**Vertical wood spindle moulder: product brief**

**Who and why**
- Joinery and furniture shops that cut mouldings, rebates and grooves on the edge of hand-fed wood.
- They change tools and speeds several times a day and want one solid floor-standing machine.

**Volume and cost**
- 1,200 machines a year.
- Factory cost no more than €2,500.

**Work**
- Stock up to 100 mm thick.
- Work surface at least 1000 x 600 mm, 700 to 950 mm above the floor.
- The wood pushes with up to 300 N on the cutter, and with up to 300 N anywhere along the fence.

**Tools**
- Bore 35 mm, stacks up to 100 mm high, diameter up to 140 mm, mass up to 5 kg.
- Customers' tools run at 6000, 8000 and 10000 rpm, within 3%.
- Runout at the tool seat no more than 0.03 mm.
- Supply one cutter for hand feed to EN 847-1.

**Setting**
- Cutter height adjustable by at least 120 mm with no more than 50 N at the hand. It stays put when released.
- The fence sets the supplied cutter from flush to at least 40 mm showing.

**Power and safety**
- At least 3.5 kW rated drive power from 380 V, 50 Hz, three-phase, fused at 16 A, through an IEC 60309 inlet.
- The cutter stops within 10 s of switching off.
- An open door prevents running. Nothing restarts by itself.

**Size and surroundings**
- No more than 1300 x 850 mm in plan, handles included, and no more than 350 kg.
- Indoors, in chips and fine dust.

**Fits with**
- Power feeder: four M12 threads in the work surface, on 85 x 105 mm.
- Extraction hood behind the cutter: two M8 threads, 100 mm apart.
- The customer fits the cutter guard, feeder and hood.

---

**What the cutter asks of the machine**

The next standard motor above 3.5 kW is 4 kW. At 2890 rpm it gives 4000 / 303 = 13.2 N m. The load cases are 300 N sideways on the cutter, 300 N on the fence, and 975 N of sliding weight to raise.

**Getting speed and height together**

1. **Motor beside the spindle, with a belt.** With the housing chosen here and only 120 mm of travel, a motor in line under the spindle needs 58 mm from table to housing, 402 for the housing, 392 for the motor, 80 for lowering and 42 for feet and floor. That is 974 mm, over the 950 limit before any coupling. It would also need a converter to exceed 2890 rpm. The cost aim favours a standard IEC 112M motor and a V-belt.

2. **The motor rides with the spindle.** With a fixed motor, even 120 mm of lift would put the belt at best 60 mm out of line over 361 mm centres, or 9 degrees. So the slide carries the motor on two 35 mm bars. With about 42 kg shared equally, 206 N at 158 mm gives 21 N/mm² in each 25 mm spigot. The motor also hangs 144 mm in front of the bars, which are 290 mm apart, and that adds about 205 N sideways: together 30 N/mm², ignoring the tie at the far end.

3. **Three steps, one belt length.** Pulley pairs of 195:95.2, 209.8:76.9 and 219.5:64.4 give 5920, 7885 and 9850 rpm at full load, before belt slip. They are set a little slow because the motor nears 3000 rpm at idle: pairs exact at full load would then run about 4% fast, past the 3% allowed. Each pair needs 1184 mm of belt, so one toggle lever tensions them all. It frees 20 mm of motor travel for changing steps.

4. **Bearings where the load is.** Two matched 7009 bearings stand back to back at the nose and take thrust both ways. A 7007 floats 372 mm below. The cutter's middle is 100 mm above the pair, so 300 N loads it with 300 x 472 / 372 = 381 N. The 35 mm seat is ground with the bearing seats, for runout.

5. **A lift that holds itself.** A 60 degree dovetail guides the slide. The Tr24x5 screw has a lead angle of 4.2 degrees, below the 5.7 degrees at which it would run back with friction of 0.1. A four-start worm and 20-tooth wheel make one handwheel turn 1 mm. Without friction the crank needs 975 x 1 / (2π x 87) = 1.8 N, and at 10% efficiency 18 N.

**Stiff iron within 350 kg**

6. **Ribbed table.** A plain 50 mm iron plate of only 1000 x 600 would weigh 216 kg. The 1170 x 700 casting has an 8 mm top on 7 mm ribs, at about 90 kg. It is bolted down on six machined seats, two of them beside the post that carries the guide.

7. **Folded cabinet.** A cast shell with 8 mm walls would weigh about 131 kg before openings, against 54 kg in 3 mm steel. The extra 77 kg would break the mass limit. Folding also needs no pattern.

**Wood, chips and hands**

8. **One-piece fence.** Two separate halves could be set out of line. One casting, 560 long and 164 high, has both faces milled together and bridges the cutter's back. Its slots give 55 mm of travel. A second pair of table holes brings the face 79 mm in front of the spindle, which covers a 140 mm tool. With the fence set flush, such a tool turns under the bridge. The seat starts 22 mm below the table, so at full lift the tool's top reaches 120 - 22 + 40 = 138 mm, and the bridge stands at 143. Two M12 screws clamp the fence, tightened to 20 N m with a loose 18 mm spanner that is taken off before starting. Tommy bars short enough to miss the turning spindle would clamp with only about 2 kN each, and the fence would slip at its ends at about 100 N.

9. **Wedged knives.** The supplied block holds three knives in slots that narrow outward, so speed tightens the wedges. The edges stand 1.0 mm proud, where EN 847-1 allows 1.1 for hand feed.

10. **Chips kept off the drive.** A flinger and labyrinth cover the top bearings. An apron on the slide roofs the gears, screw and belt, and chips fall from it into a lift-out tray.

11. **Stopping and starting.** A spring-set brake acts on the motor. Both door switches, the lock pin's switch and the brake release's switch are in series with the contactor coil. Only the start position pulls it in.

**How the pieces are made at 1,200 a year**

- *Sand cast iron, then machined:* table, fence, ring, guide, slide and gear carrier. The castings need draft and machining stock. The motor pulley is cast aluminium.
- *Laser-cut and folded steel:* cabinet, post, service door, brackets and apron. Bends need radii and open corners.
- *Pressed steel:* the front door, whose bead and sunk field stiffen a 1.5 mm skin.
- *Turned steel:* spindle, housing, caps, spacers, worm and screw. Seats that must run true are ground.
- *Bronze:* worm wheel and lift nut, which run against steel.

**Bought parts**

Motor with brake and canopy, belt, bearings, bushes, handwheel, lock pin, rod ends, hinges, latch, locks, switchgear, enclosures, cables, fasteners and the loose 18 mm spanner.

**Order of assembly**

1. Weld the cabinet, machine the table seats and guide pads in one set-up, then coat.
2. Build the spindle cartridge.
3. On the bench, join guide, slide, lift gear, cartridge, motor and belt.
4. Lower this unit in through the open top and bolt it to the post.
5. Fit the height lock, worm shaft, apron and motor canopy.
6. Fit the inlet and control box, and wire them.
7. Bolt on the table.
8. Hang the service door, put the two spare spacers on their peg, then wire and hang the front door.
9. Add handwheel, ring, cutter stack and fence. Set the interlocks and test.

**Check against the brief**

- Work surface: met, 1170 x 700 at 820 mm.
- Stock thickness: met, fence 164 mm high.
- 300 N on the cutter: to be tested.
- 300 N on the fence: met. At the end, 280 mm out against clamps at 92.5, one clamp takes twice the push. With friction of only 0.1 it needs 2 x 300 / 0.1 = 6 kN. At 20 N m, with a torque factor of 0.2, an M12 screw gives 20 / (0.2 x 0.012) = 8.3 kN.
- Tool diameter: met, 140 mm. To sink below the table top, such a tool needs the table ring taken out. With the fence set flush, it clears the bridge by 143 - 138 = 5 mm at full lift.
- Tool stack: met. The seat holds 120 mm, so a 100 mm stack needs 20 mm of spacers to fill it, which spacers of 10 and 40 mm alone couldn't give. With those of 20 and 30 mm, the four fill gaps from 10 to 100 mm in steps of 10, so lower stacks can be clamped too. The two not needed beside the supplied cutter stand on a peg in the cabinet, right of the chip tray.
- Speeds: not shown yet. At full load with 1% belt slip the steps run at 5860, 7806 and 9752 rpm, at most 2.5% slow. At idle, with the motor near 3000 rpm, they run at 6145, 8185 and 10225 rpm, at most 2.4% fast. The belt slip is assumed. The motor's own slip may be 20% over its rating (IEC 60034-1), and the steps then run up to 3.2% slow. The pulleys must be matched to the motor's tested slip, and all three speeds have to be measured.
- Tool bore and mass: bore met by the 35 g6 seat. A 5 kg tool at 10000 rpm isn't shown: the spindle's critical speed with it has to be worked out.
- Runout: to be tested.
- Supplied cutter: projection 1.0 mm as drawn, but not shown with tolerances. On the 20 degree taper, 0.04 mm of slack lets wedge and knife out by 0.04 / tan 20° = 0.11 mm, past the 1.1 allowed. The fits of slot, wedge and knife must be set to prevent that. Knife holding is to be tested.
- Height range: met, 140 mm.
- Crank force and holding: to be tested, 18 N expected.
- Fence setting: met, flush to 52 mm showing. Where wood passes over a spacer, the supplied cutter reaches only 46 - 24.5 = 21.5 mm.
- Drive power and supply: met, 4 kW, drawing 8.6 A through the specified inlet. The 4 kW is at the motor: whether one XPZ belt carries it on the 64.4 mm pulley has to be checked against the belt's rating.
- Stopping: to be tested. A 5 kg, 140 mm disc at 10000 rpm holds 6.7 kJ. The brake averages 13 x 303 / 2 = 2.0 kW, so the disc alone takes 3.4 s. The estimate with rotors is 5 s.
- Restart: met, as only the start position pulls in the coil.
- Open door: missed. The coil circuit cuts the power, but the cutter still runs down after a door is opened. Both doors need the bolts described below.
- Plan size: met, 1170 x 747 with the crank out.
- Mass: the aim is 280 kg, but the pieces add up to about 319. That is within 350, to be confirmed by weighing.
- Dust: to be tested.
- Feeder and hood threads: met, four M12 on 85 x 105 mm in the table and two M8 100 mm apart in the fence's back.
- Cost: not costed. Parts and labour have to be priced against the €2,500 before release. The standard motor, belt drive and folded cabinet serve it.

**Trade-offs to watch**

- **Missed: doors that stay shut during run-down.** The front door has no guard locking and can be opened while the cutter runs down. Both doors need a screw bolt that opens the coil circuit at its first turn and takes over 10 s to undo. An electric lock would have no current once the main switch is at 0. The bolts' thread length, their places on the doors, and their switches and leads have still to be worked out. The model doesn't have them yet, and that holds up its release.
- The motor on its bars may resonate near the 48 Hz at which it runs. Work out its natural frequency before the drawings are released, and measure the first machine.
- There is no cutter guard or separate emergency stop. The guard must be fitted before use, and the main switch is the emergency off.
- One cable runs 320 mm from its gland to the first clip, so check the cables at service.

design.py (build123d, millimetres) builds the pieces and their assembly, and ends with product, the parts list, where each made piece names the folder of its shop programs. Its other words: bodies: what moves as one, the first standing still; joins: how the copies of a body hold; joints: a tree, each at 0 in the pose drawn; stops: copies that meet at the end of a range; loops: pins that close a linkage; couples: gears, screws, belts and cables; order: each copy with the way it comes from, and how far; show: about six seconds of the product at work; carries: the load of its use; yearly: how many are made in a year; spec: the ratings, loads, sizes and flows of such a product; drives: what moves each axis; tools: tool points with their payload; harnesses: wires and cables with their ends, holds and runs, cut to length; tolerances: datums, sizes and fits that matter, by piece. Part 1 of 6:

FILE: design.py
"""Vertical wood spindle moulder: fixed iron table, 35 mm spindle, 4 kW, three belt speeds, 140 mm of lift."""

import math
from functools import partial
from itertools import accumulate, pairwise

from build123d import *


UP, DOWN, RIGHT, LEFT, BACK, FRONT = (0, 0, 1), (0, 0, -1), (1, 0, 0), (-1, 0, 0), (0, 1, 0), (0, -1, 0)
CUT = Mode.SUBTRACT
PITCH = {4: 0.7, 5: 0.8, 6: 1, 8: 1.25, 10: 1.5, 12: 1.75}  # coarse threads
CLEARANCE = {4: 4.5, 5: 5.5, 6: 6.6, 8: 9, 10: 11, 12: 13.5}  # ISO 273 holes
NUT_H = {4: 3.2, 5: 4.7, 6: 5.2, 8: 6.8, 10: 8.4, 12: 10.8}  # ISO 4032
NYLON_H = {4: 1.8, 5: 1.5, 6: 1.8, 10: 3, 12: 3.6}  # the collar of a self-locking nut
WASHERS = {5: (5.3, 10, 1), 10: (10.5, 20, 2), 12: (13, 24, 2.5)}  # ISO 7089
LARGE_WASHERS = {8: (8.4, 24, 2), 12: (13, 37, 3)}  # ISO 7093
SPRING_WASHERS = {8: (8.1, 14.8, 2), 10: (10.2, 18.1, 2.2)}  # DIN 127 B
WASHER_T, LARGE_T, SPRING_T = ({d: t for d, (*_, t) in sizes.items()} for sizes in (WASHERS, LARGE_WASHERS, SPRING_WASHERS))
FINE = 1.5  # pitch of the spindle's and the glands' threads
DRAFT, POCKET_DRAFT, CAST_STOCK, CAST_R = 1, 1.5, 3, 4
CENTRE_D = 5  # centre holes in shafts
KEY_H, KEY_EDGE, KEYSEAT_R = {5: 5, 6: 6, 8: 7}, 0.4, 0.5  # DIN 6885 keys, whose chamfer clears the seat's root

# Table
TABLE_L, TABLE_W, TABLE_Z, TABLE_EDGE = 1170, 700, 820, 100
TABLE_R, TABLE_CHAMFER, SPINDLE_X, SPINDLE_Y = 4, 1.5, -48, 32
RING_D, RING_BORE = 200, 114
FEEDER_HOLES = [(x, y) for x in (-500, -415) for y in (155, 260)]
RING_T, RING_SEAT, RING_PLAY = 10, 180, 0.2
TABLE_TOP, TABLE_SKIRT, RIB_T, RIB_DEEP, POCKET_R, LEDGE = 8, 9, 7, 45, 14, 2.5
RING_BOSS, RING_RIB, FEEDER_BOSS, CLAMP_BOSS = (206, 20), 226, (24, 34), 26  # diameters and depths
PAD_X, POST_PADS_X, PAD_PITCH, PAD_D, TABLE_PIN_OFF, TABLE_PIN_BOSS = 450, (-190, 142), 445, 32, 100, 20  # seats on the cabinet
TABLE_PIN, TABLE_PIN_PROUD, TABLE_PIN_PLAY = (8, 24), 8, 0.3
CLAMP_TAPPED, FEEDER_TAPPED, PAD_TAPPED = 28, 20, 26  # depths of thread
RIBS_X = (-PAD_X, -250, SPINDLE_X, 200, PAD_X)

# Fence
FENCE_Y, FENCE_L, FENCE_DEEP, FENCE_H, FENCE_GAP = 13, 560, 170, 164, 230  # the bridge clears any tool at full lift
FENCE_WALL, BRIDGE_T, BRIDGE_R, BRIDGE_Y, BRIDGE_L, FLARE_R = 13, 21, 97, 10, 520, 75
FENCE_PAD, FENCE_PAD_W, FENCE_PAD_L = 2, 34, 88
CHIP_OPENING, FENCE_R, FENCE_STOCK, HEEL_Y, HEEL_STOCK = 120, 6, 6, 145, 2
FACING_HOLES, FACING_Z = (168, 243), 60
HOOD_HOLES, HOOD_TAPPED = [(x, FENCE_DEEP, FENCE_H - BRIDGE_T / 2) for x in (-50, 50)], 16  # M8, for an extraction hood
CLAMP_X, CLAMP_Y, CLAMP_L, CLAMP_THREAD, CLAMP_HEAD = 92.5, 117, 192, 30, 12
FENCE_OUT, FENCE_IN, DUST_RELIEF, FACING_D = 30, 25, 3, 10
SLOT_Y, SLOT_L, SLOT_W = CLAMP_Y + (FENCE_OUT - FENCE_IN) / 2, FENCE_OUT + FENCE_IN + 12, 13
CLAMPS = [(SPINDLE_X + s * CLAMP_X, FENCE_Y + CLAMP_Y) for s in (-1, 1)]
CLAMP_Z = TABLE_Z + FENCE_H + FENCE_PAD
CLAMP_STEP = 30
CLAMP_HOLES = [(x, y - step) for step in (0, CLAMP_STEP) for x, y in CLAMPS]

# Cabinet
CAB_W, CAB_FRONT, CAB_BACK, CORNER_R = 965, -237, 273, 9
CAB_H, WALL = 770, 3  # no finger passes between the top frame and the table's ribs
RETURN, LAP = 40, 30  # flanges that the back wall laps on
FOOT_X, FOOT_H, FOOT_TAB, FOOT_T = 368, 40, 20, 4
ANCHOR, LEVELLER, LEVELLER_L = 48, 26, 60  # from the cabinet's corner
FLOOR_T, PLUG_D, DRAIN_D = 2, 30, 10
CHIP_TRAY, CHIP_TRAY_AT, CHIP_TRAY_HEM = (440, 260, 50, 1), (-110, -60), 8
OPENING_X, OPENING_Z, OPENING_R, TONGUE_W, TONGUE_R = (-415, 385), (100, 670), 15, 120, 50
HATCH_X, HATCH_Z = (165, 410), (135, 660)
POST_X, POST_T, PAD_T, PAD_H = (-165, 117), 4, 18, 50
SIDE_RAIL, SIDE_RAIL_T, SIDE_RAIL_L, RAIL_SKIM, CROSS_RAIL, CROSS_RAIL_T = 60, 6, 488, 1, 30, 4
ROOM_X, ROOM_FRONT, ROOM_BACK = CAB_W / 2 - WALL, CAB_FRONT + WALL, CAB_BACK - 2 * WALL
ROOM_Y, FLOOR_Z, BACK_Y = (ROOM_FRONT + ROOM_BACK) / 2, FOOT_H + FLOOR_T, ROOM_BACK + WALL
TABLE_PADS = [(sx * PAD_X, ROOM_Y + sy * PAD_PITCH / 2) for sx in (-1, 1) for sy in (-1, 1)]
TABLE_PADS += [(x, ROOM_Y + PAD_PITCH / 2) for x in POST_PADS_X]  # these tie the guide post to the table
TABLE_PINS, RAIL_UNDER = [(s * PAD_X, ROOM_Y + s * TABLE_PIN_OFF) for s in (-1, 1)], CAB_H + RAIL_SKIM - SIDE_RAIL_T

# Doors
DOOR_W, DOOR_Z, DOOR_Y, DOOR_T, DOOR_R, DOOR_EDGE_R, DOOR_GAP, BEAD_SLOPE = 866, (72, 700), -287, 1.5, 18, 10, 2, 40
BEAD, NAME_FIELD = (830, 32, 7, 357, 4), (580, 74, 7, 168, 2.5)  # length, width, corner, height on the door, depth
FIELD_CHAMFER = 20  # at the field's upper right and lower left
WINDOW_X, WINDOW_Z, WINDOW_W, WINDOW_H, RECESS = -247, 539, 252, 190, 20
SWITCH_X, SWITCH_Z, PANEL_W, PANEL_H, PANEL_T, PANEL_HOLES, LEGEND_T = -197, 537, 122, 128, 3, (100, 108), 1
SWITCH_PLATE, SWITCH_PLATE_T, SWITCH_KNOB, SWITCH_BODY, SWITCH_HOLES, SWITCH_THROW = 78, 8, 62, 58, 36, 60
SWITCH_COLLAR, SWITCH_COLLAR_H, CATCH_D, CATCH_H, CATCH_AT = 68, 26, 7, 2.5, (26, 215)
SWITCH_STAGES, SWITCH_DEEP, SWITCH_SCREW_SEAT = (-28.5, -41.5, -54.5), 62, 4
SWITCH_START = 90  # past each running position, to which the knob springs back
SWITCH_CUTOUT = ((-43, 43), (-54, 35))  # behind the panel, for the switch's body and the earth lugs
WHEEL_X, WHEEL_Z, WHEEL_OPENING, WHEEL_RING = 72, 545, 216, 280
LATCH_Y, LATCH_Z, LATCH_T, LATCH_HOLES, LATCH_PIVOT = -259, 352, 4, 70, (-4, 17)
KEEPER_X, KEEPER_Z, KEEPER_HOLES = 420.5, 410, [(21.5, -9), (21.5, 9)]
KEEPER_FOOT, KEEPER_LEG, KEEPER_W, KEEPER_NOTCH, HOOK_OFF = 29, 46, 36, (7, 12), 8.7
HINGE_D, HINGE_L, HINGE_OFF, HINGE_PIN, HINGE_LIFT, HINGES_Z = 14, 80, 8.5, 8, 29, (200, 590)
SERVICE_X, SERVICE_Z, SERVICE_DEEP = (128, 428), (110, 685), 20
SERVICE_LOCK, SERVICE_LOCK_HOLE, BRACKET_T, BRACKET_FOOT = (198, 400), (22.5, 20.2), 4, 25
VENT, VENT_PITCH, VENTS, VENT_FIELDS = (85, 6), (100, 16), (2, 9), [(10, 170), (10, -170)]
INTERLOCK_OFF, INTERLOCKS_Z, INTERLOCK_HOLES, TONGUE_HOLES = 35, (250, 300), (-10, 10), (27.5, 39.5)
INTERLOCK_W, INTERLOCK_L, INTERLOCK_HOLES_Y, TONGUE_Y = 31, 96, -33, (-15.5, -12.5)
INTERLOCK_SET, NUT_PLATE = (5, 2), (34, 22, 4)  # so far each way, in height and in depth, a switch is set to its tongue
DOOR_SWING, SERVICE_SWING, LATCH_SWING = 118, 153, 30
SEAL_W, SEAL_GRIP, SEAL_LIP, SEAL_SQUEEZE = 4, 6, 0.8, 0.5
WELD_FIN = [(4.5, -5), (HINGE_OFF, -3), (HINGE_OFF, 3), (4.5, 5)]
DOOR_DEEP = CAB_FRONT - DOOR_GAP - DOOR_Y
DOOR_HINGE = (-DOOR_W / 2 - HINGE_OFF, CAB_FRONT - HINGE_OFF)
SERVICE_HINGE = (SERVICE_X[1] + HINGE_OFF, BACK_Y + HINGE_OFF)

# Cutter stack, on a 35 g6 seat
SHOULDER_Z, SEAT_D, SLEEVE_D = 798, 35, 49
SPACER_LOW, BLOCK_H, SPACER_HIGH, TONGUED_T, SPINDLE_NUT_H = 10, 70, 40, 3, 27
SPARE_SPACERS, SPACER_PEG, SPACER_PEG_AT = (20, 30), (33, 45), (200, -150)  # on the cabinet's floor, beside the chip tray
BLOCK_D, KNIVES, BLOCK_SCREWS_Z, BLOCK_COUNTERBORE, GULLET_D, NUT_FLATS, NUT_FLATS_H = 90, 3, (20, 50), 15, 12, 46, 16
KNIFE_FACE, KNIFE_T, KNIFE_TIP, KNIFE_BEVEL = -15, 3, 43.5, 40  # the edge stands 1.0 proud, EN 847-1 for hand feed
SLOT_FLOOR, SLOT_FRONT, UNDERCUT_W = 23, -6, 8
WEDGE_X, WEDGE_OFF, WEDGE_TAPER, WEDGE_RAMP, GULLET_Y = (24, 40), 10, 20, 15, -9.5  # both slopes pass WEDGE_OFF from the axis
KNIFE_SCREW_X, KNIFE_SCREW_L, KNIFE_PIN, KNIFE_PIN_L, KNIFE_PIN_X, KNIFE_PINS_Z = 27, 25, 4, 10, 32, (8, 62)
BLOCK_Z = SHOULDER_Z + SPACER_LOW
TONGUED_Z = BLOCK_Z + BLOCK_H + SPACER_HIGH
KNIFE_BACK, KNIFE_SCREW_SEAT = KNIFE_FACE - KNIFE_T, KNIFE_SCREW_L - WEDGE_OFF

# Spindle cartridge
SPINDLE_Z, SPINDLE_BODY, SPINDLE_COLLAR = 268, 42, 54
SPINDLE_STEPS = [(25, 18), (27.99, 59),  # pulley thread and seat
                 (35, 20), (35.01, 13), (SPINDLE_BODY, 332),  # lower lock nut, 7007 seat, body
                 (45, 18), (45.01, 31), (SPINDLE_COLLAR + 0.05, 39),  # upper lock nut, seat of two 7009, collar with the flinger's seat
                 (SEAT_D - 0.02, 117), (30, 31), (22, 24)]  # cutter seat, nut thread, tip
SPINDLE_LEVELS, SPINDLE_THREADS, COLLAR_STEP = [0, *accumulate(length for _, length in SPINDLE_STEPS)], (0, 2, 5, 9), 7
THREAD_UNDERCUT, SEAT_UNDERCUT = (1.2, 3), (0.3, 2)  # depth and width
UNDERCUT_RAMP, UNDERCUT_R, SPINDLE_EDGE = 1.2, 0.6, 0.5
HOUSING_Z, HOUSING_L, HOUSING_D, HOUSING_HEAD, HOUSING_WAIST, HOUSING_BORE = 360, 402, 90, 104, 72, 56
UPPER_BEARING, UPPER_Z, LOWER_BEARING, LOWER_Z, WAVE_H = (45, 75, 16), 743, (35, 62, 14), 364, 2.8
PAIR_Z = (UPPER_Z, UPPER_Z - UPPER_BEARING[2])  # the two bearings at the nose
UPPER_NUT, LOWER_NUT, PULLEY_NUT = (45, 65, 14), (35, 52, 12), (25, 38, 12)  # thread, diameter, height
HOUSING_LANDS, HOUSING_WAIST_Z, LOCK_NUT_ROOM, HOUSING_RELIEF, FLOATING_FIT = (140, 285), (162, 270), (68, 18), (89, 21), 0.02
TOP_CIRCLE, BOTTOM_CIRCLE, CAP_T, CAP_TAPPED, CAP_SPIGOT, CAP_PLAY, CAP_DRAW = 90, 76, 8, 11, 3, 0.06, 0.6
TOP_CAP_H, TOP_CAP_NECK, TOP_CAP_RELIEF, SEAL_GAP, SEAL_GROOVE, BOTTOM_CAP_BORE = 17, 64, (66, 4), 0.3, (9, 12, 2), 53
FLINGER_D, FLINGER_H, FLINGER_RIM, FLINGER_TOP, FLINGER_GAP = 76, 16, 8, 60, 1
LOCK_PIN_Z, LOCK_PIN_SEAT, LOCK_PIN_FLAT, LOCK_PIN_NUT, LOCK_PIN_TRAVEL, LOCK_HOLE_D, LOCK_SWITCH_L = 480, 40, 50, 8, 8, 8.2, 42

# Guide and slide
LIFT_DOWN, LIFT_UP = 100, 40
WAY_X, WAY_Y, CHEEK_Y, WAY_ANGLE, WAY_RELIEF, GIB_T = (-110, 60), 152, 132, 60, 3, 10
GUIDE_X, GUIDE_BACK, GUIDE_Z, GUIDE_L, EAR_X = (-148, 100), 170, 320, 430, 158
GUIDE_BOLTS_X, GUIDE_PADS_Z, GUIDE_PIN_X = (-134, 82), (20, 400), sum(WAY_X) / 2
GUIDE_PIN, GUIDE_PIN_SHANK, GUIDE_PIN_LEAD, GUIDE_PIN_LAND, GUIDE_PIN_HOLE = (8, 10), (6, 9), 4, 1.6, 11  # DIN 6321: head g6, shank n6
GUIDE_BOLTS = [(x, z) for z in GUIDE_PADS_Z for x in GUIDE_BOLTS_X]
GUIDE_FEET, GUIDE_HOLDS = ((3, 48), (372, GUIDE_L - 3)), [(x, z) for x in (-55, 5) for z in (85, 210, 335)]
GUIDE_PARTING, GUIDE_WAY, LAND_W, EAR_Z = GUIDE_BACK - 3, (WAY_X[0] - GIB_T - 1, WAY_X[1] + 0.05), 35, WHEEL_Z - GUIDE_Z
GUIDE_COUNTERBORE, GUIDE_CHEEK, GIB_SCREW_RELIEF, NIPPLE_SEAT = (20, 13), 40, 12, (12, 3)
GIB_SCREWS_Z, GIB_SCREW_L, HEIGHT_LOCK_Z, GIB_SEAT_X, GIB_Y, WAY_NIPPLE_Z = (50, 130, 270, 350), 50, 200, -107.5, 142, 260
LOCK_ROD_D, LOCK_ROD_L, LOCK_THREAD, LOCK_KNOB_SEAT, LOCK_KNOB_PIN, GIB_SEAT_D = 12, 416, (12, 52), 22, 10, 8.2
LOCK_KNOB_HUB, GROMMET_HOLE, GROMMET_D, GROMMET_LIP = 20, 20, 23, 3.5
SLIDE_Z, SLIDE_L, SLIDE_FRONT, BOSS_R, BOSS_H, PINCH_OFF = 360, 340, 115, 57, 50, 57
ARM_X, BAR_Y, BAR_D, BAR_PLAY, BAR_BOND, BAR_L, BAR_FLAT = 148, 107, 35, 0.15, 0.04, 320, 11.9
BAR_PIN, BAR_PIN_X = (6, 36), 118
BARS_Z = (SLIDE_Z + BOSS_H / 2, SLIDE_Z + SLIDE_L - BOSS_H / 2)
PINCH_Z, PINCH_SEAT, PINCH_EAR, PINCH_COUNTERBORE, SLIT = (32, SLIDE_L - 23), 20, 23, 18, 3
SLIDE_PARTING, SLIDE_SHOULDER, SLIDE_RIB_Y, SLIDE_RIB_T, WAY_EDGE, BAR_SPIGOT = CHEEK_Y - 3, CHEEK_Y - 1, 90, 12, 1.5, (25, 50)
WIPER_T, WIPER_PLATE_T, WIPER_SCREWS = 5, 1.5, [(-80, 128), (30, 128)]
APRON_T, APRON_LEFT, APRON_Y, APRON_LIP, STAY_Y, APRON_TAPPED = 4, -130, (-80, 113), 28, (40, 70), 10
APRON_BORE, APRON_SCREWS = 108, [(-96, 90), (0, 90), (136, 93), (-36, -33)]
STAY_WINDOW_X, STAY_CHORD, DAM_X = (180, 320), 30, 90
GREASE_WAY, NUT_NIPPLE_Z, EYE_X = 4, 20, 70
SLIDE_CLIP_SCREW, SLIDE_CLIP_SEAT, CLIP_TAPPED = (WAY_X[0], 90, BOSS_H / 2), 39, 12  # holds the lock pin's cable
NIPPLE_TAPPED, WIPER_TAPPED, NUT_TAPPED, CARRIER_TAPPED, LID_TAPPED, EYE_TAPPED = 8, 12, 13, 20, 10, 24  # depths of thread
GROOVE_W, GROOVE_DEEP, GROOVE_OFF, GROOVE_Z = 5, 1, (22, 10), (80, 140, 200, 260, 320)
GREASE_GROOVES = [[(foot + s * GROOVE_OFF[k % 2], z) for k, z in enumerate(GROOVE_Z)] for foot, s in zip(WAY_X, (1, -1))]

# Lift gearing
MODULE, STARTS, TEETH, PRESSURE_ANGLE, LEAD_ANGLE = 2.5, 4, 20, 20, 18
WORM_LEAD, WORM_L, WHEEL_FACE, CENTRES, ROOT_R = 33, 44, 20, 42.5, MODULE / 2
WORM_R, WORM_FLANK, BACKLASH = STARTS * MODULE / math.sin(math.radians(LEAD_ANGLE)) / 2, 21, 0.15
WORM_HUB, WORM_PIN, WHEEL_HUB, WHEEL_KEYWAY = (25, 16), 5, (34, 10), (6, 12.8)
SCREW_X, SCREW_Y, SCREW_D, SCREW_LEAD = WHEEL_X + CENTRES, 20, 24, 5  # ISO 2904 Tr24x5
SCREW_STEPS = [(SCREW_D, 196), (18, 6), (32, 34.5), (19.97, 68.5), (9.4, 3), (12, 18)]  # the washer seats on the journal's end
THREAD_ROOT, THREAD_FLANK, SCREW_CORE, NUT_CORE, NUT_MAJOR = 1.8, 15, 18.5, 19, 24.5
NUT_D, NUT_FLANGE, NUT_FLANGE_T, NUT_L, NUT_THREAD_L, NUT_RELIEF, NUT_CIRCLE = 36, 62, 10, 62, 45, 26, 49
SCREW_Z = SLIDE_Z - NUT_FLANGE_T - LIFT_DOWN
SCREW_L, SCREW_KEYSEAT, SCREW_END_THREAD = sum(length for _, length in SCREW_STEPS), (6, 25, WHEEL_Z - 6.5 - SCREW_Z, 6.5), (10, 22)
BOX_X, BOX_Y, BOX_Z, BOX_WALL = (-78, 43), (-52, 42), (-35, 35), 8  # gear carrier, about the wheel's centre
BUSH_Y, BUSH_Z, THRUST_Z, WORM_PIN_Y = (-57, 47), -55, -30, -30
CARRIER_BOLTS, CARRIER_DOWELS, DOWEL_D, DOWEL_L = [(x, z) for x in (-30, 30) for z in (-16, -72)], [(-30, -44), (30, -44)], 6, 24
CARRIER_FOOT, CARRIER_W, CARRIER_H, CARRIER_NECK, BOLT_SEAT = 12, 84, 88, 26, (16, 28, 6)
WORM_BUSH, SCREW_BUSH, WORM_BOSS, THRUST_SEAT = (16, 22, 16), (20, 26, 25), 36, 36
THRUST_BEARING, THRUST_RING = (20, 35, 10), 3.5
LID_SCREWS = [(x, y) for x in (BOX_X[0] + 8.5, BOX_X[1] - 8.5) for y in (BOX_Y[0] + 8.5, BOX_Y[1] - 8.5)]
LID_T, LID_NIPPLE_X = 3, -28
SHAFT_WASHER, SHAFT_WASHER_T, END_WASHER, END_WASHER_T = (6.4, 26), 3, (10.5, 36), 6
HUB_Y, HUB_L, HUB_SPACER = -250, 28, (17.5, 23)
SHAFT_FLANGE, SHAFT_FLANGE_T, SHAFT_CIRCLE, SHAFT_SPIGOT, SHAFT_HOUSING_L, SHAFT_PASSAGE, SHAFT_FLOAT = 100, 8, 80, 52, 20, 28, 2
SHAFT_SET = 2.5  # so far the housing shifts on the cabinet, to be bolted where the shaft runs free
SHAFT_STEPS, SHAFT_BEARING, SHAFT_BEARING_Y, SHAFT_KEY = [(15.98, 28), (17.01, 21), (20, 187.9), (15.97, 110.2)], (17, 40, 12), -240, 13.5
SHAFT_Y, SHAFT_L = HUB_Y - HUB_L + 1, sum(length for _, length in SHAFT_STEPS)
SHAFT_KEYSEAT, SHAFT_THREAD, SHAFT_PIN = (5, 20, SHAFT_KEY, 5), (6, 18), SCREW_Y + WORM_PIN_Y - SHAFT_Y
WHEEL_D, WHEEL_H, RIPPLES, CRANK_R, CRANK_ANGLE, HANDLE_L, FOLD_Z = 200, 50, 9, 87, -65, 96, 14

# Belt drive
MOTOR_X, MOTOR_Y, MOTOR_Z = 306, -37, 345  # the shaft's shoulder
MOTOR_H, MOTOR_A, MOTOR_B, MOTOR_C, MOTOR_FOOT, MOTOR_D, MOTOR_L = 112, 190, 140, 70, 14, 220, 332  # IEC 112M
MOTOR_SHAFT, COWL_Z, FAN_D, FAN_T, FAN_H = (28, 60), 244, 160, 4, 34
MOTOR_BOX, MOTOR_BOX_Y, MOTOR_BOX_Z, MOTOR_LID, MOTOR_EYE = 112, -156, 100, 8, (-120, 195)
BRAKE_D, BRAKE_H, RELEASE_D, RELEASE_L, RELEASE_ANGLE, RELEASE_SWING = 150, 23, 8, 155, 225, 6
YOKE_GAP, YOKE_T, YOKE_PIN = 2, 6, 5
GATE_X, GATE_W, GATE_H, GATE_PIN, GATE_PIN_X, GATE_PIN_TRAVEL, GATE_SWITCH = (106, 128), 32, 34, 6, 120, 12, (16, 30, 18)
CANOPY_D, CANOPY_T, CANOPY_GAP, CANOPY_RISE, CANOPY_CIRCLE, CANOPY_POST, CANOPY_TAPPED = 230, 1.5, 38, 8, 184, 10, 10
MOTOR_STEPS, SPINDLE_PULLEY_STEPS = (195, 209.8, 219.5), (95.2, 76.9, 64.4)  # 6000, 8000, 10000 rpm; each stretches the belt to 1184
BELT_STEP, STEP_W, PULLEY_L, PULLEY_BORE, PULLEY_KEYWAY = 1, 20, 61, 28, (8, 17.3)
PULLEY_WEB, PULLEY_HUB, PULLEY_DISHES = (24, 36), 58, (156, 172)
BELT_W, BELT_OVER, BELT_UNDER = 8.5, 2, 9  # ISO 4183 SPZ groove: datum width, depth over and under it
PULLEY_Z, PULLEY_KEY_Z, PULLEY_KEY_L = MOTOR_Z - PULLEY_L, MOTOR_Z - 30, 50
PLATE_W, PLATE_T, LUG_X, LUG_T, LUG_H, STAR_STUD = 230, 10, 75, 15, 50, 30
PLATE_Y = MOTOR_Y + MOTOR_H + PLATE_T  # the plate's back
MOTOR_BOLTS = [(sx * MOTOR_A / 2, MOTOR_Z + MOTOR_C + z) for sx in (-1, 1) for z in (0, MOTOR_B)]
PIVOT_X, PIVOT_Z, THROW, PAST_CENTRE, SWING = 336, 560, 24, 5, 90
LEVER_L, LEVER_W, LEVER_HUB, LEVER_BEND, STOP_R, STOP_PIN, TIE_X, TIE_W = 105, 24, 34, 120, 60, 8, 452, 32
PIVOT_SEAT_D, PIVOT_SEAT_T = 18, 9.7  # the lever's spot face and thickness under its ISO 7379 shoulder screw 10 x 10
LEVER_Y = BAR_Y - BAR_FLAT  # the back of lever and tie bar
LINK_Y, LINK_ROD_L, LINK_HEX, ROD_END_L, STAY_HOLES = LEVER_Y + 17.1, 80, (13, 12), 43, (-8, 8)
LINK_PIN_STEPS = [(10.04, 9.5), (14, 10), (9.95, 14.2), (8, 1.05), (9.95, 2.5)]  # press end, collar, rod end's seat, DIN 6799 groove

# Electrics
CONTROL_BOX, SWITCH_BOX, INLET_BOX = (282, 200, 100), (130, 190, 38), (150, 110, 50)  # width, height and depth of each base
CONTROL_X, CONTROL_Z, SWITCH_BOX_DROP, INLET_OFF = -310, 380, 5, 25  # switch and inlet stand so far off the middle of their boxes
CASE_LID, COVER_DEEP, CASE_POST, CASE_POCKET, CASE_SCREW, CASE_T = 20, 50, 17, 20, 9, 3
LIP_L, LIP_H, LIP_T, LIP_PLAY = 40, 3, 2, 0.2
CONTROL_SCREWS, RAIL_SCREWS = [(x, y) for x in (-90, 90) for y in (-75, 75)], [(-127, 0), (127, 0)]
TERMINAL_W, DEVICE_W, MODULE_W, TRANSFORMER_W, END_CLAMP_W = 5.2, 45, 18, 78, 5
RAIL_W, RAIL_H, RAIL_L = 35, 7.5, 266  # EN 60715
RAIL_ROW = [*[TERMINAL_W] * 4, END_CLAMP_W, DEVICE_W, DEVICE_W, MODULE_W, TRANSFORMER_W, END_CLAMP_W, *[TERMINAL_W] * 3]
BREAKER_CASE, CONTACTOR_CASE, TRANSFORMER_CASE = (90, 44, 45, 68), (85, 60, 45, 80), (90, 44, 66, 88)  # height and depth of base and nose
ENTRY_D, ENTRY_DEEP, REAR_ENTRY, FRONT_ENTRY = 4.4, 10, 20, 30  # each clamp of a device takes two conductors, one behind the other
TERMINAL_L, TERMINAL_H, INNER_ENTRY, OUTER_ENTRY = 72, 36, 18, 29  # a terminal takes four, from the front
LARGE_GLAND, SMALL_GLAND, GLAND_PLAY, GLAND_NUT_H = (20, 9, 25, 27), (12, 8, 15, 18), 0.2, 5  # thread and its length, hexagon, height
CONTROL_GLAND_Z, SWITCH_GLAND_Z, INLET_GLAND_Z = 78, 20.5, 27  # off the back of the box
TOP_GLANDS_X, BOTTOM_GLANDS_X, SWITCH_GLAND_PITCH, INLET_GLAND_X = (-107, -68, -14), (53, 80, 107), 31, -35
INLET_X, INLET_Z, INLET_CUTOUT, INLET_HOLES, INLET_DEEP, INLET_TWIN = -310, 110, 46, 56, 25, 6
PIN_CIRCLE, PIN_L, SHROUD, SHROUD_L, SHROUD_KEY = 21.5, 42, (42.8, 49.5), 45, (6, 27.5)
SWITCH_ENTRY_X, SWITCH_POCKET = 21, 4.5
MOTOR_BOX_DEEP, MOTOR_BOX_WALL, MOTOR_BOX_POST, MOTOR_GLAND_OFF, MOTOR_GLAND_Z = 43, 4, 16, 28, 20
MOTOR_BOARD, MOTOR_STUD_PITCH, MOTOR_STUD_L, MOTOR_LINK_Z, MOTOR_EARTH = (64, 40, 12), (21, 20), 9, 17, (40, -5, 26)
AUXILIARY, AUXILIARY_AT, AUXILIARY_PITCH, RECTIFIER, RECTIFIER_AT = (24, 18, 14), (-16, 41), (12, 8), (32, 18, 20), (20, 41)
SOCKET_L, SOCKET_BORE, SOCKET_DEEP = 14, 8.2, 9  # M12 male, IEC 61076-2-101

# Cable ways
POWER_CABLE, CONTROL_CABLE, EARTH_STRAP = 10, 5.7, 4.2
GLAND_SEAL, JACKET_IN = 6, 6  # a gland grips so far from its tip, and the jacket ends so far past its thread
CLIP_W, CLIP_T, CLIP_LIFT, CLIP_TAB, STUD_FLANGE, TAG_T, TAG_L, TAG_BARREL = 12, 1.8, 2, 13, 1, 0.8, 21, 5.4
INLET_STUD, INLET_STUD_WINDOW, FRONT_STUD, DOOR_STUD = (-45, -25), ((-57, -17), (-37, -13)), (-290, 728), (-350, 622)
PANEL_STUDS, STRAP_HOLDER = (20, -42), 48
START_LANE, SWITCHED_LANE, MOTOR_LANE, LANE_CLIPS_Y = 620, 650, 680, (80, -50)  # heights along the left wall and the cable bracket
CABLE_BRACKET_Y, CABLE_BRACKET_END, CABLE_BRACKET_TOP, TIE_SLOT, TIE_SLOT_PITCH, TIES_X = -142, -250, 705, (7, 3), 13, -380
DROP_Z, SUPPLY_DROP, START_DROP, SWITCHED_DROP = 570, -322, -292, -262  # where the cables leave the bracket for the door
SUPPLY_LANE, SUPPLY_CLIPS_Y, SUPPLY_RISER_Z = 235, (110, -70), 340
HEADER_CLIP, TONGUE_CLIPS_X, TONGUE_CLIPS_Z = (-110, 700), 21, (630, WHEEL_Z)  # the motor's cable, over the opening
LOW_LANE, HATCH_LANE = 60, 88  # the interlocks' cables, under all that moves
POST_CLIPS_X, BACK_CLIPS_X, RIGHT_CLIPS_Y = (-135, 90), (240, 400), (140, -60)
TIE_MOUNT, TIE_MOUNT_H, TIE_MOUNT_SEAT, TIE_SADDLE_ARM, START_JACKET = 19, 4.5, 1.2, 12, 30


def core_d(d):
    """The tap drill of a coarse thread."""
    return round(d - PITCH[d] + 0.01, 1)


def polar(r, angle, centre=(0, 0)):
    return (centre[0] + r * math.cos(math.radians(angle)), centre[1] + r * math.sin(math.radians(angle)))


def circle_of(d, centre=(0, 0)):
    """Four screw places on a circle."""
    return [polar(d / 2, 45 + 90 * k, centre) for k in range(4)]


def corners_of(w, h, centre=(0, 0)):
    return [(centre[0] + sx * w / 2, centre[1] + sy * h / 2) for sx, sy in ((-1, -1), (1, -1), (1, 1), (-1, 1))]


def span(size, middle=0):
    return (middle - size / 2, middle + size / 2)


def rectangle(u, v, r=0):
    return [(u[0], v[0], r), (u[1], v[0], r), (u[1], v[1], r), (u[0], v[1], r)]


def centred(w, h, r=0, centre=(0, 0)):
    return [(*p, r) for p in corners_of(w, h, centre)]


def facing(place, way):
    """The plane through a place that looks one way. Looking FRONT its axes are x and z; looking RIGHT, y and z."""
    return Plane(origin=place, x_dir=BACK if way[0] else RIGHT, z_dir=way)


def at(place, way=UP, turn=0):
    return facing(place, way).location * Rot(0, 0, turn)


def seated(seat):
    """The place of a key in its shaft."""
    *_, z, floor = seat
    return at((floor, 0, z), RIGHT, 90)


def level(z):
    return Plane.XY.offset(z)


# Features, used inside BuildPart


def sketch(plane, outline):
    """A face through corners (u, v), or (u, v, radius)."""
    with BuildSketch(plane) as face:
        Polygon(*[p[:2] for p in outline], align=None)
        for u, v, r in (p for p in outline if len(p) == 3 and p[2]):
            fillet(face.vertices().sort_by_distance((u, v, 0))[0], r)
    return face.sketch


def corners(plan):
    """The vertices of a sketch at which its outline is kinked."""
    runs = [face.outer_wire().order_edges() for face in plan.faces()]
    kinks = [a @ 1 for edges in runs for a, b in pairwise([*edges, edges[0]]) if (a % 1).dot(b % 0) < 0.999]
    return plan.vertices().filter_by(lambda vertex: any((kink - Vector(vertex)).length < 0.001 for kink in kinks))


def prism(plane, outline, amount, mode=Mode.ADD):
    extrude(sketch(plane, outline), amount, dir=plane.z_dir, mode=mode)


def lump(u, v, r, z0, z1, draft=DRAFT, plane=Plane.XY, end_r=0):
    """A block with round corners that narrows from z0 to z1, where its edge may be rounded."""
    with BuildPart() as solid:
        tapered(plane.offset(z0), rectangle(u, v, r), z1 - z0, draft=draft)
        if end_r:
            fillet(solid.faces().sort_by(Axis(plane.origin, plane.z_dir))[-1 if z1 > z0 else 0].edges(), end_r)
    return solid.part


def drafted(u, v, r, z0, z1, draft=DRAFT, mode=Mode.ADD, plane=Plane.XY, end_r=0):
    add(lump(u, v, r, z0, z1, draft, plane, end_r), mode=mode)


def tapered(plane, outline, amount, mode=Mode.ADD, draft=DRAFT):
    """An outline drawn away from the parting."""
    extrude(sketch(plane, outline), abs(amount), dir=plane.z_dir * math.copysign(1, amount), taper=draft, mode=mode)


def lean(depth, draft=DRAFT):
    return depth * math.tan(math.radians(draft))


def blend(plane, u, v, r, length):
    """A cast radius at the foot of a drafted wall that looks along u and rises along v."""
    prism(plane, [(u - 1, v - 1), (u + 2 * r, v), (u, v, r), (u - lean(2 * r), v + 2 * r)], length)


def block(x, y, z, mode=Mode.ADD):
    with Locations((sum(x) / 2, sum(y) / 2, sum(z) / 2)):
        Box(abs(x[1] - x[0]), abs(y[1] - y[0]), abs(z[1] - z[0]), mode=mode)


def rods(d, places, way, length, mode=Mode.ADD):
    with Locations(*[Plane(origin=p, z_dir=way) for p in places]):
        Cylinder(d / 2, length, align=(Align.CENTER, Align.CENTER, Align.MIN), mode=mode)


def drill(d, places, way, depth):
    rods(d, places, way, depth, CUT)


def tap(d, places, way, depth):
    """Blind threads, drilled three pitches deeper."""
    drill(d, places, way, depth)
    drill(core_d(d), places, way, depth + 3 * PITCH[d])


def lathe(profile, mode=Mode.ADD, centre=(0, 0)):
    """A half section (r, z) turned about z."""
    revolve(sketch(facing((*centre, 0), FRONT), profile), Axis((*centre, 0), UP), mode=mode)


def stepped(steps, z=0, edge=0.5):
    """A shaft of (diameter, length) steps, with its outer corners chamfered."""
    radii, profile = [0, *(d / 2 for d, _ in steps), 0], [(0, z)]
    for (_, length), before, r, after in zip(steps, radii, radii[1:], radii[2:]):
        profile += [(r - edge, z), (r, z + edge)] if r - before > edge else [(r, z)]
        z += length
        profile += [(r, z - edge), (r - edge, z)] if r - after > edge else [(r, z)]
    lathe([*profile, (0, z)])


def centre_hole(z, way, mouth=CENTRE_D):
    """A 60 degree centre in the end at z, for turning and grinding."""
    lathe([(0, z), (mouth / 2, z), (0, z + way[2] * mouth / 2 / math.tan(math.radians(30)))], CUT)


def hexagon(af, z, h, mode=Mode.ADD):
    prism(level(z), [polar(af / math.sqrt(3), 60 * k) for k in range(6)], h, mode)


def keyseat(w, length, z, floor):
    """A DIN 6885 seat in the +x side of a shaft."""
    with BuildPart() as seat:
        with BuildSketch(facing((floor, 0, z), RIGHT)):
            SlotOverall(length, w, rotation=90)
        extrude(amount=w)
        fillet(seat.edges().group_by(Axis.X)[0], KEYSEAT_R)
    add(seat.part, mode=CUT)


def keyway(w, floor, z):
    """A DIN 6885 way through the +x side of a bore."""
    block((0, floor), span(w), z, CUT)


def groove(r0, w0, r1, w1, lead, z, turns, angle=0):
    """A right-hand helical groove, w0 wide at radius r0 and w1 at r1, that begins at height z."""
    with BuildPart() as turn:
        sweep(sketch(Plane.XZ, [(r0, -w0 / 2), (r1, -w1 / 2), (r1, w1 / 2), (r0, w0 / 2)]), Edge.make_helix(lead, lead, r0), is_frenet=True)
    add([turn.part.moved(Location((0, 0, z + k * lead), (0, 0, angle))) for k in range(turns)], mode=CUT, clean=False)


def bent_angle(foot, leg, t):
    """The section of sheet with one square bend."""
    return [(0, 0, 2 * t), (foot, 0), (foot, t), (t, t, t), (t, leg), (0, leg)]


def tray(w, h, deep, t, hem=0):
    """Sheet with four sides folded up, the corners left open. Its rim may have an open hem, turned outward."""
    for way, across, along in ((FRONT, w, h), (RIGHT, h, w)):
        a, length = across / 2, along - 4 * t - 1
        section = [(-a, deep), (-a, 0, 2 * t), (a, 0, 2 * t), (a, deep), (a - t, deep), (a - t, t, t), (t - a, t, t), (t - a, deep)]
        end = facing((0, 0, 0), way).offset(-length / 2)
        with BuildSketch(end) as folded:
            add(sketch(Plane.XY, section))
            if hem:
                with Locations(*[(s * (a + t), deep) for s in (-1, 1)]):
                    Circle(2 * t)
                    Circle(t, mode=CUT)
                    Rectangle(4 * t, hem, align=(Align.CENTER, Align.MAX))
                    Rectangle(2 * t, hem, align=(Align.CENTER, Align.MAX), mode=CUT)
        extrude(folded.sketch, length, dir=end.z_dir)


def flank(y):
    """How far the dovetail's flank stands in from its foot at depth y."""
    return (WAY_Y - y) / math.tan(math.radians(WAY_ANGLE))


# Table and fence

PAD_Z = CAB_H - TABLE_Z
TABLE_THREADS = [(d, [(*p, z) for p in places], way, depth) for d, places, z, way, depth in (
    (12, CLAMP_HOLES, 0, DOWN, CLAMP_TAPPED), (12, FEEDER_HOLES, 0, DOWN, FEEDER_TAPPED), (12, TABLE_PADS, PAD_Z, UP, PAD_TAPPED))]


def clamp_boss(s):
    """The plan of the boss under one side's clamp holes, which grows out of the ring's rib."""
    r = CLAMP_BOSS / 2
    x, y = CLAMP_X + r, FENCE_Y + CLAMP_Y + r - SPINDLE_Y
    outline = [(0, 0), (x, 0), (x, y, r), (x - 1.5 * r, y, r), (0, y - x + 1.5 * r)]
    return sketch(Plane.XY, [(SPINDLE_X + s * u, SPINDLE_Y + v, *more) for u, v, *more in outline[::s]])


def table_pockets():
    """The sand that stands between ribs and bosses."""
    a, b = (size / 2 - TABLE_SKIRT - LEDGE + RIB_T / 2 for size in (TABLE_L, TABLE_W))
    with BuildPart() as sand:
        with BuildSketch(level(-RIB_DEEP)) as plan:
            for x0, x1 in pairwise((-a, *RIBS_X, a)):
                for y0, y1 in pairwise((-b, TABLE_PADS[0][1], SPINDLE_Y, TABLE_PADS[1][1], b)):
                    with Locations(((x0 + x1) / 2, (y0 + y1) / 2)):
                        Rectangle(x1 - x0 - RIB_T, y1 - y0 - RIB_T)
            for places, d in ((TABLE_PADS, PAD_D), (TABLE_PINS, TABLE_PIN_BOSS), ([(SPINDLE_X, SPINDLE_Y)], RING_RIB - 2 * LEDGE)):
                with Locations(*places):
                    Circle(d / 2 + LEDGE, mode=CUT)
            add([clamp_boss(s) for s in (-1, 1)], mode=CUT)
            fillet(corners(plan), POCKET_R)
        extrude(amount=RIB_DEEP - TABLE_TOP, taper=POCKET_DRAFT)
        fillet(sand.edges().group_by(Axis.Z)[-1], CAST_R)
    return sand.part


def table_well(stock):
    """The sand under the ring's seat, and in the opening."""
    (d, deep), opening = RING_BOSS, RING_SEAT / 2 - stock
    lathe([(0, stock), (opening - 1, stock), (opening, -deep), (d / 2, -deep, CAST_R),
           (d / 2 + lean(RIB_DEEP - deep, POCKET_DRAFT), -RIB_DEEP), (0, -RIB_DEEP)], CUT, (SPINDLE_X, SPINDLE_Y))


def table_seats(stock):
    """The seats for the cabinet, which stand below the ribs."""
    ribs, high = level(-RIB_DEEP), stock - PAD_Z - RIB_DEEP
    with BuildPart() as seats:
        for places, d in ((TABLE_PADS, PAD_D), (TABLE_PINS, TABLE_PIN_BOSS)):
            with Locations(*[(*p, -RIB_DEEP - high / 2) for p in places]):
                Cone(d / 2 - lean(high, POCKET_DRAFT), d / 2, high)
        prism(ribs, centred(TABLE_L, TABLE_W), TABLE_TOP)
        fillet([edge for face in seats.faces() for root in face.inner_wires() for edge in root.edges()], LEDGE - 0.5)
        split(bisect_by=ribs, keep=Keep.BOTTOM)
    return seats.part

def table_casting(stock=0):
    """The table with so much left on the faces that are machined."""
    a, b, t, r, deep = TABLE_L / 2, TABLE_W / 2, TABLE_SKIRT, FEEDER_BOSS[0] / 2, FEEDER_BOSS[1]
    with BuildPart() as casting:
        drafted((-a, a), (-b, b), TABLE_R, stock, -TABLE_EDGE)
        drafted((t - a, a - t), (t - b, b - t), 2 * TABLE_R, -TABLE_EDGE, -RIB_DEEP, POCKET_DRAFT, CUT)
        add(table_pockets(), mode=CUT)
        add(table_seats(stock))
        with BuildPart():
            for place in FEEDER_HOLES:
                lathe([(0, -2), (r + CAST_R, -2), (r + CAST_R, -TABLE_TOP), (r, -TABLE_TOP, 3), (r - 1, -deep), (0, -deep)], centre=place)
        table_well(stock)
    return casting.part


def make_table():
    centre, spread = [(SPINDLE_X, SPINDLE_Y)], 2 * (TABLE_EDGE - TABLE_CHAMFER)
    with BuildPart() as table:
        add(table_casting())
        tapered(level(-TABLE_EDGE), centred(TABLE_L + spread, TABLE_W + spread), TABLE_EDGE, Mode.INTERSECT, 45)  # the top's four chamfers
        drill(RING_SEAT, centre, DOWN, RIB_DEEP)
        drill(RING_D, centre, DOWN, RING_T)
        for threads in TABLE_THREADS:
            tap(*threads)
        drill(TABLE_PIN[0], [(*p, PAD_Z) for p in TABLE_PINS], UP, TABLE_PIN[1])
    return table.part


def make_table_ring():
    r, bore = (RING_D - RING_PLAY) / 2, RING_BORE / 2
    with BuildPart() as ring:
        lathe([(bore, 0), (r - 1, 0), (r, 1), (r, RING_T), (bore + 0.5, RING_T), (bore, RING_T - 0.5)])
    return ring.part


def fence_casting():
    """Parted at the bridge's top. The walls turn in behind the clamps, and the chips leave between them."""
    end, gap, t, under, front = FENCE_L / 2, FENCE_GAP / 2 - 1, FENCE_WALL, FENCE_H - BRIDGE_T, -FENCE_STOCK
    side, back, opening = gap + t + 3, FENCE_DEEP - 1, CHIP_OPENING / 2
    wall = [(gap, front, CAST_R), (end, front, CAST_R), (end, t, CAST_R), (gap + t, t, FENCE_R), (gap + t, back, FENCE_R + t),
            (opening, back, CAST_R), (opening, back - t, CAST_R), (gap, back - t, FENCE_R)]
    bridge = [(-t, front), (BRIDGE_L / 2, front), (BRIDGE_L / 2, t - 1), (side, t - 1, FLARE_R), (side, FENCE_DEEP, 10), (-t, FENCE_DEEP)]
    heel = [(HEEL_Y, -FENCE_STOCK), (FENCE_DEEP, -FENCE_STOCK), (FENCE_DEEP, -HEEL_STOCK), (HEEL_Y + 0.1, -HEEL_STOCK)]  # a step for the vise
    with BuildPart() as casting:
        block((0, FENCE_L), (-FENCE_DEEP, 2 * FENCE_DEEP), (under, FENCE_H))
        tapered(level(FENCE_H), wall, -FENCE_H - FENCE_STOCK)
        fillet(casting.faces().filter_by(Plane.XY).sort_by(Axis.Z)[1].inner_wires()[0].edges(), 3)
        tapered(level(FENCE_H), bridge, -BRIDGE_T - 5, Mode.INTERSECT)
        tapered(level(FENCE_H), wall, -FENCE_H - FENCE_STOCK)
        prism(facing((0, 0, 0), RIGHT), heel, end, CUT)
        drafted(span(FENCE_PAD_W, CLAMP_X), span(FENCE_PAD_L, SLOT_Y), 12, FENCE_H, FENCE_H + FENCE_PAD + FENCE_STOCK)
        fillet(casting.faces().filter_by(Plane.XY).sort_by(Axis.Z)[-2].inner_wires()[0].edges(), FENCE_PAD + 0.5)
        mirror(about=Plane.YZ)
        lathe([(0, FENCE_H), (BRIDGE_R, FENCE_H), (BRIDGE_R + 0.6, under), (0, under)], CUT, (0, BRIDGE_Y))
    return casting.part


def make_fence():
    """Origin: on the table, in the middle of the working face."""
    with BuildPart() as fence:
        add(fence_casting())
        block((-FENCE_L, FENCE_L), (0, 2 * FENCE_DEEP), (0, FENCE_H + FENCE_PAD), Mode.INTERSECT)  # foot, pads, and both faces in line
        prism(facing((-FENCE_L / 2, 0, 0), RIGHT), [(0, 0), (DUST_RELIEF, 0), (0, DUST_RELIEF)], FENCE_L, CUT)
        with BuildSketch(level(FENCE_H - BRIDGE_T)):
            with Locations((-CLAMP_X, SLOT_Y), (CLAMP_X, SLOT_Y)):
                SlotOverall(SLOT_L, SLOT_W, rotation=90)
        extrude(amount=BRIDGE_T + FENCE_PAD, mode=CUT)
        drill(FACING_D, [(s * x, 0, FACING_Z) for s in (-1, 1) for x in FACING_HOLES], BACK, FENCE_WALL)
        tap(8, HOOD_HOLES, FRONT, HOOD_TAPPED)
    return fence.part


def make_fence_clamp_screw():
    with BuildPart() as clamp:
        stepped([(12, CLAMP_L + CLAMP_HEAD / 2)], -CLAMP_L, 1)
        hexagon(HEX_AF[12], 0, CLAMP_HEAD)  # for a loose spanner
        centre_hole(-CLAMP_L, UP)
    return clamp.part


# Cabinet

WALL_HOLES = {5: [(CONTROL_X + x, CONTROL_Z + z) for x, z in CONTROL_SCREWS] + corners_of(INLET_HOLES, INLET_HOLES, (INLET_X, INLET_Z)),
              4: [(CONTROL_X + x, CONTROL_Z + z) for x, z in RAIL_SCREWS]}
RAIL_HOLES = [(d, [(x, RAIL_SKIM, ROOM_X - PAD_X) for x in along]) for d, along in (
    (CLEARANCE[12], span(PAD_PITCH)), (TABLE_PIN[0] + TABLE_PIN_PLAY, [TABLE_PIN_OFF]))]
CROSS_RAIL_L = 2 * (ROOM_X - SIDE_RAIL)
BACK_RAIL_HOLES = [(CLEARANCE[12], [(-x, RAIL_SKIM, ROOM_BACK - y) for x, y in TABLE_PADS[-2:]])]
BETWEEN_FEET, HOUSING_BOLTS = rectangle((-FOOT_X, FOOT_X), (-FOOT_H, FOOT_H), 3), circle_of(SHAFT_CIRCLE, (WHEEL_X, WHEEL_Z))
ROOM_CORNERS, LEVELLERS, ANCHORS = (corners_of(2 * (ROOM_X - inset), ROOM_BACK - ROOM_FRONT - 2 * inset, (0, ROOM_Y))
                                    for inset in (0, LEVELLER, ANCHOR))


def make_cabinet_shell():
    a, t, r = CAB_W / 2, WALL, CORNER_R
    half = [(a, CAB_FRONT, r), (a, CAB_BACK, r), (a - RETURN, CAB_BACK), (a - RETURN, BACK_Y), (a - t, BACK_Y, r - t), (a - t, ROOM_FRONT, r - t)]
    (left, right), top, tip = span(TONGUE_W, WHEEL_X), OPENING_Z[1], WHEEL_Z - TONGUE_W / 2
    tongue = [(right, top, OPENING_R), (right, tip, TONGUE_R), (left, tip, TONGUE_R), (left, top, OPENING_R)]
    inside, opening = facing((0, ROOM_FRONT, 0), FRONT), rectangle(OPENING_X, OPENING_Z, OPENING_R)
    with BuildPart() as shell:
        prism(level(0), [*half, *[(-p[0], *p[1:]) for p in half[::-1]]], CAB_H)
        prism(inside, BETWEEN_FEET, t, CUT)
        prism(inside, [*opening[:-1], *tongue, opening[-1]], t, CUT)  # the tongue bears the handwheel
        drill(SHAFT_SPIGOT + 2 * SHAFT_SET, [(WHEEL_X, CAB_FRONT, WHEEL_Z)], BACK, t)
        drill(8 + 2 * SHAFT_SET, [(x, CAB_FRONT, z) for x, z in HOUSING_BOLTS], BACK, t)
        drill(CLEARANCE[5], [(KEEPER_X - x, CAB_FRONT, KEEPER_Z + z) for x, z in KEEPER_HOLES], BACK, t)
        drill(GROMMET_HOLE, [(-a, GIB_Y, GUIDE_Z + HEIGHT_LOCK_Z)], RIGHT, t)  # height lock
    return shell.part


def make_back_wall():
    a = CAB_W / 2 - RETURN + LAP
    with BuildPart() as wall:
        prism(level(0), rectangle((-a, a), (0, CAB_H)), WALL)
        prism(level(0), BETWEEN_FEET, WALL, CUT)
        prism(level(0), rectangle(HATCH_X, HATCH_Z, OPENING_R), WALL, CUT)
        drill(INLET_CUTOUT, [(INLET_X, INLET_Z)], UP, WALL)
        for d, places in WALL_HOLES.items():
            drill(CLEARANCE[d], places, UP, WALL)
    return wall.part


def make_foot():
    """Origin: in the cabinet's corner. Two tabs stand up under the floor plate."""
    size, t, w = ROOM_X - FOOT_X, FOOT_T, FOOT_TAB
    flat = size - 4 * t
    with BuildPart() as foot:
        prism(level(0), [(8, 0), (flat, 0), (flat, w), (w, flat), (0, flat), (0, 8)], t)
        tab = [(size - p[0], *p[1:]) for p in bent_angle(4 * t, FOOT_H, t)]
        prism(facing((0, w, 0), FRONT), tab, w)
        prism(facing((0, 0, 0), RIGHT), tab, w)
        drill(CLEARANCE[12], [(ANCHOR, ANCHOR), (LEVELLER, LEVELLER)], UP, t)  # for an anchor bolt and the levelling screw
    return foot.part


def make_floor_plate():
    with BuildPart() as plate:
        prism(level(0), rectangle((-ROOM_X, ROOM_X), (ROOM_FRONT, ROOM_BACK), 10), FLOOR_T)
        drill(CLEARANCE[12], LEVELLERS, UP, FLOOR_T)
        drill(PLUG_D, ANCHORS, UP, FLOOR_T)  # for the anchor bolt, its washer and a socket spanner
        drill(DRAIN_D, [(sum(POST_X) / 2, (GUIDE_BACK + PAD_T + ROOM_BACK) / 2)], UP, FLOOR_T)  # drains the post when it is washed for coating
    return plate.part


def make_chip_tray():
    with BuildPart() as pan:
        tray(*CHIP_TRAY, CHIP_TRAY_HEM)
    return pan.part


def make_guide_post():
    (x0, x1), t, deep, high = POST_X, POST_T, ROOM_BACK - GUIDE_BACK - PAD_T, RAIL_UNDER - FLOOR_Z
    with BuildPart() as post:
        prism(level(0), [(x0, deep), (x0, 0, 2 * t), (x1, 0, 2 * t), (x1, deep),
                         (x1 - t, deep), (x1 - t, t, t), (x0 + t, t, t), (x0 + t, deep)], high)
        block(POST_X, (deep - 10, deep), (high - SIDE_RAIL, high), CUT)  # round the back rail
        drill(16, [(x, 0, GUIDE_Z + z - FLOOR_Z) for x, z in GUIDE_BOLTS], BACK, t)  # room for the tap
    return post.part


def make_guide_pad():
    with BuildPart() as pad:
        block(GUIDE_X, span(PAD_H), (0, PAD_T))
        drill(12, [(x, 0) for x in GUIDE_BOLTS_X], UP, PAD_T)  # M12
        drill(GUIDE_PIN[0], [(GUIDE_PIN_X, 0, PAD_T)], DOWN, GUIDE_PIN_HOLE)  # blind, so that the pin is shut in
    return pad.part


def angle_bar(size, t, length):
    """Rolled angle along x, its heel on the axis, its legs toward +y and +z."""
    prism(facing((-length / 2, 0, 0), RIGHT), [(0, 0), (size, 0), (size, t), (t, t), (t, size), (0, size)], length)


def table_rail(length, holes):
    with BuildPart() as rail:
        angle_bar(SIDE_RAIL, SIDE_RAIL_T, length)
        block(span(length), (0, RAIL_SKIM), (0, SIDE_RAIL), CUT)  # the table's seat, square to the guide's pads
        for d, places in holes:
            drill(d, places, BACK, SIDE_RAIL_T)
    return rail.part


def make_side_rail():
    return table_rail(SIDE_RAIL_L, RAIL_HOLES)


def make_back_rail():
    return table_rail(CROSS_RAIL_L, BACK_RAIL_HOLES)


def make_cross_rail():
    with BuildPart() as rail:
        angle_bar(CROSS_RAIL, CROSS_RAIL_T, CROSS_RAIL_L)
    return rail.part


def make_cable_bracket():
    """Welded to the left wall. It holds the door's cables so far in that they clear the opening's edge and hardly twist as the door swings.

    x and y as the machine's x and z. The flange keeps it from ringing with the motor.
    """
    t, top = WALL, CABLE_BRACKET_TOP
    section = [(top - p[0], *p[1:]) for p in bent_angle(top - DROP_Z + CLIP_W / 2 + 2, BRACKET_FOOT, t)]
    with BuildPart() as angle:
        prism(facing((-ROOM_X, 0, 0), RIGHT), section, ROOM_X + CABLE_BRACKET_END)
        with BuildSketch():  # for the cable ties
            with Locations(*[(TIES_X, z) for lane in (START_LANE, SWITCHED_LANE, MOTOR_LANE) for z in span(TIE_SLOT_PITCH, lane)]):
                SlotOverall(*TIE_SLOT)
        extrude(amount=t, mode=CUT)
    return angle.part


# Doors: x and y as the machine's x and z, z toward the front

WINDOW, LATCH_CUTOUT = centred(WINDOW_W, WINDOW_H, 3, (WINDOW_X, WINDOW_Z)), centred(55, 22.4, 0, (LATCH_Z - 1.2, DOOR_Y - LATCH_Y))
LATCH_SCREWS = [(DOOR_W / 2, LATCH_Z + s * LATCH_HOLES / 2, DOOR_Y - LATCH_Y) for s in (-1, 1)]
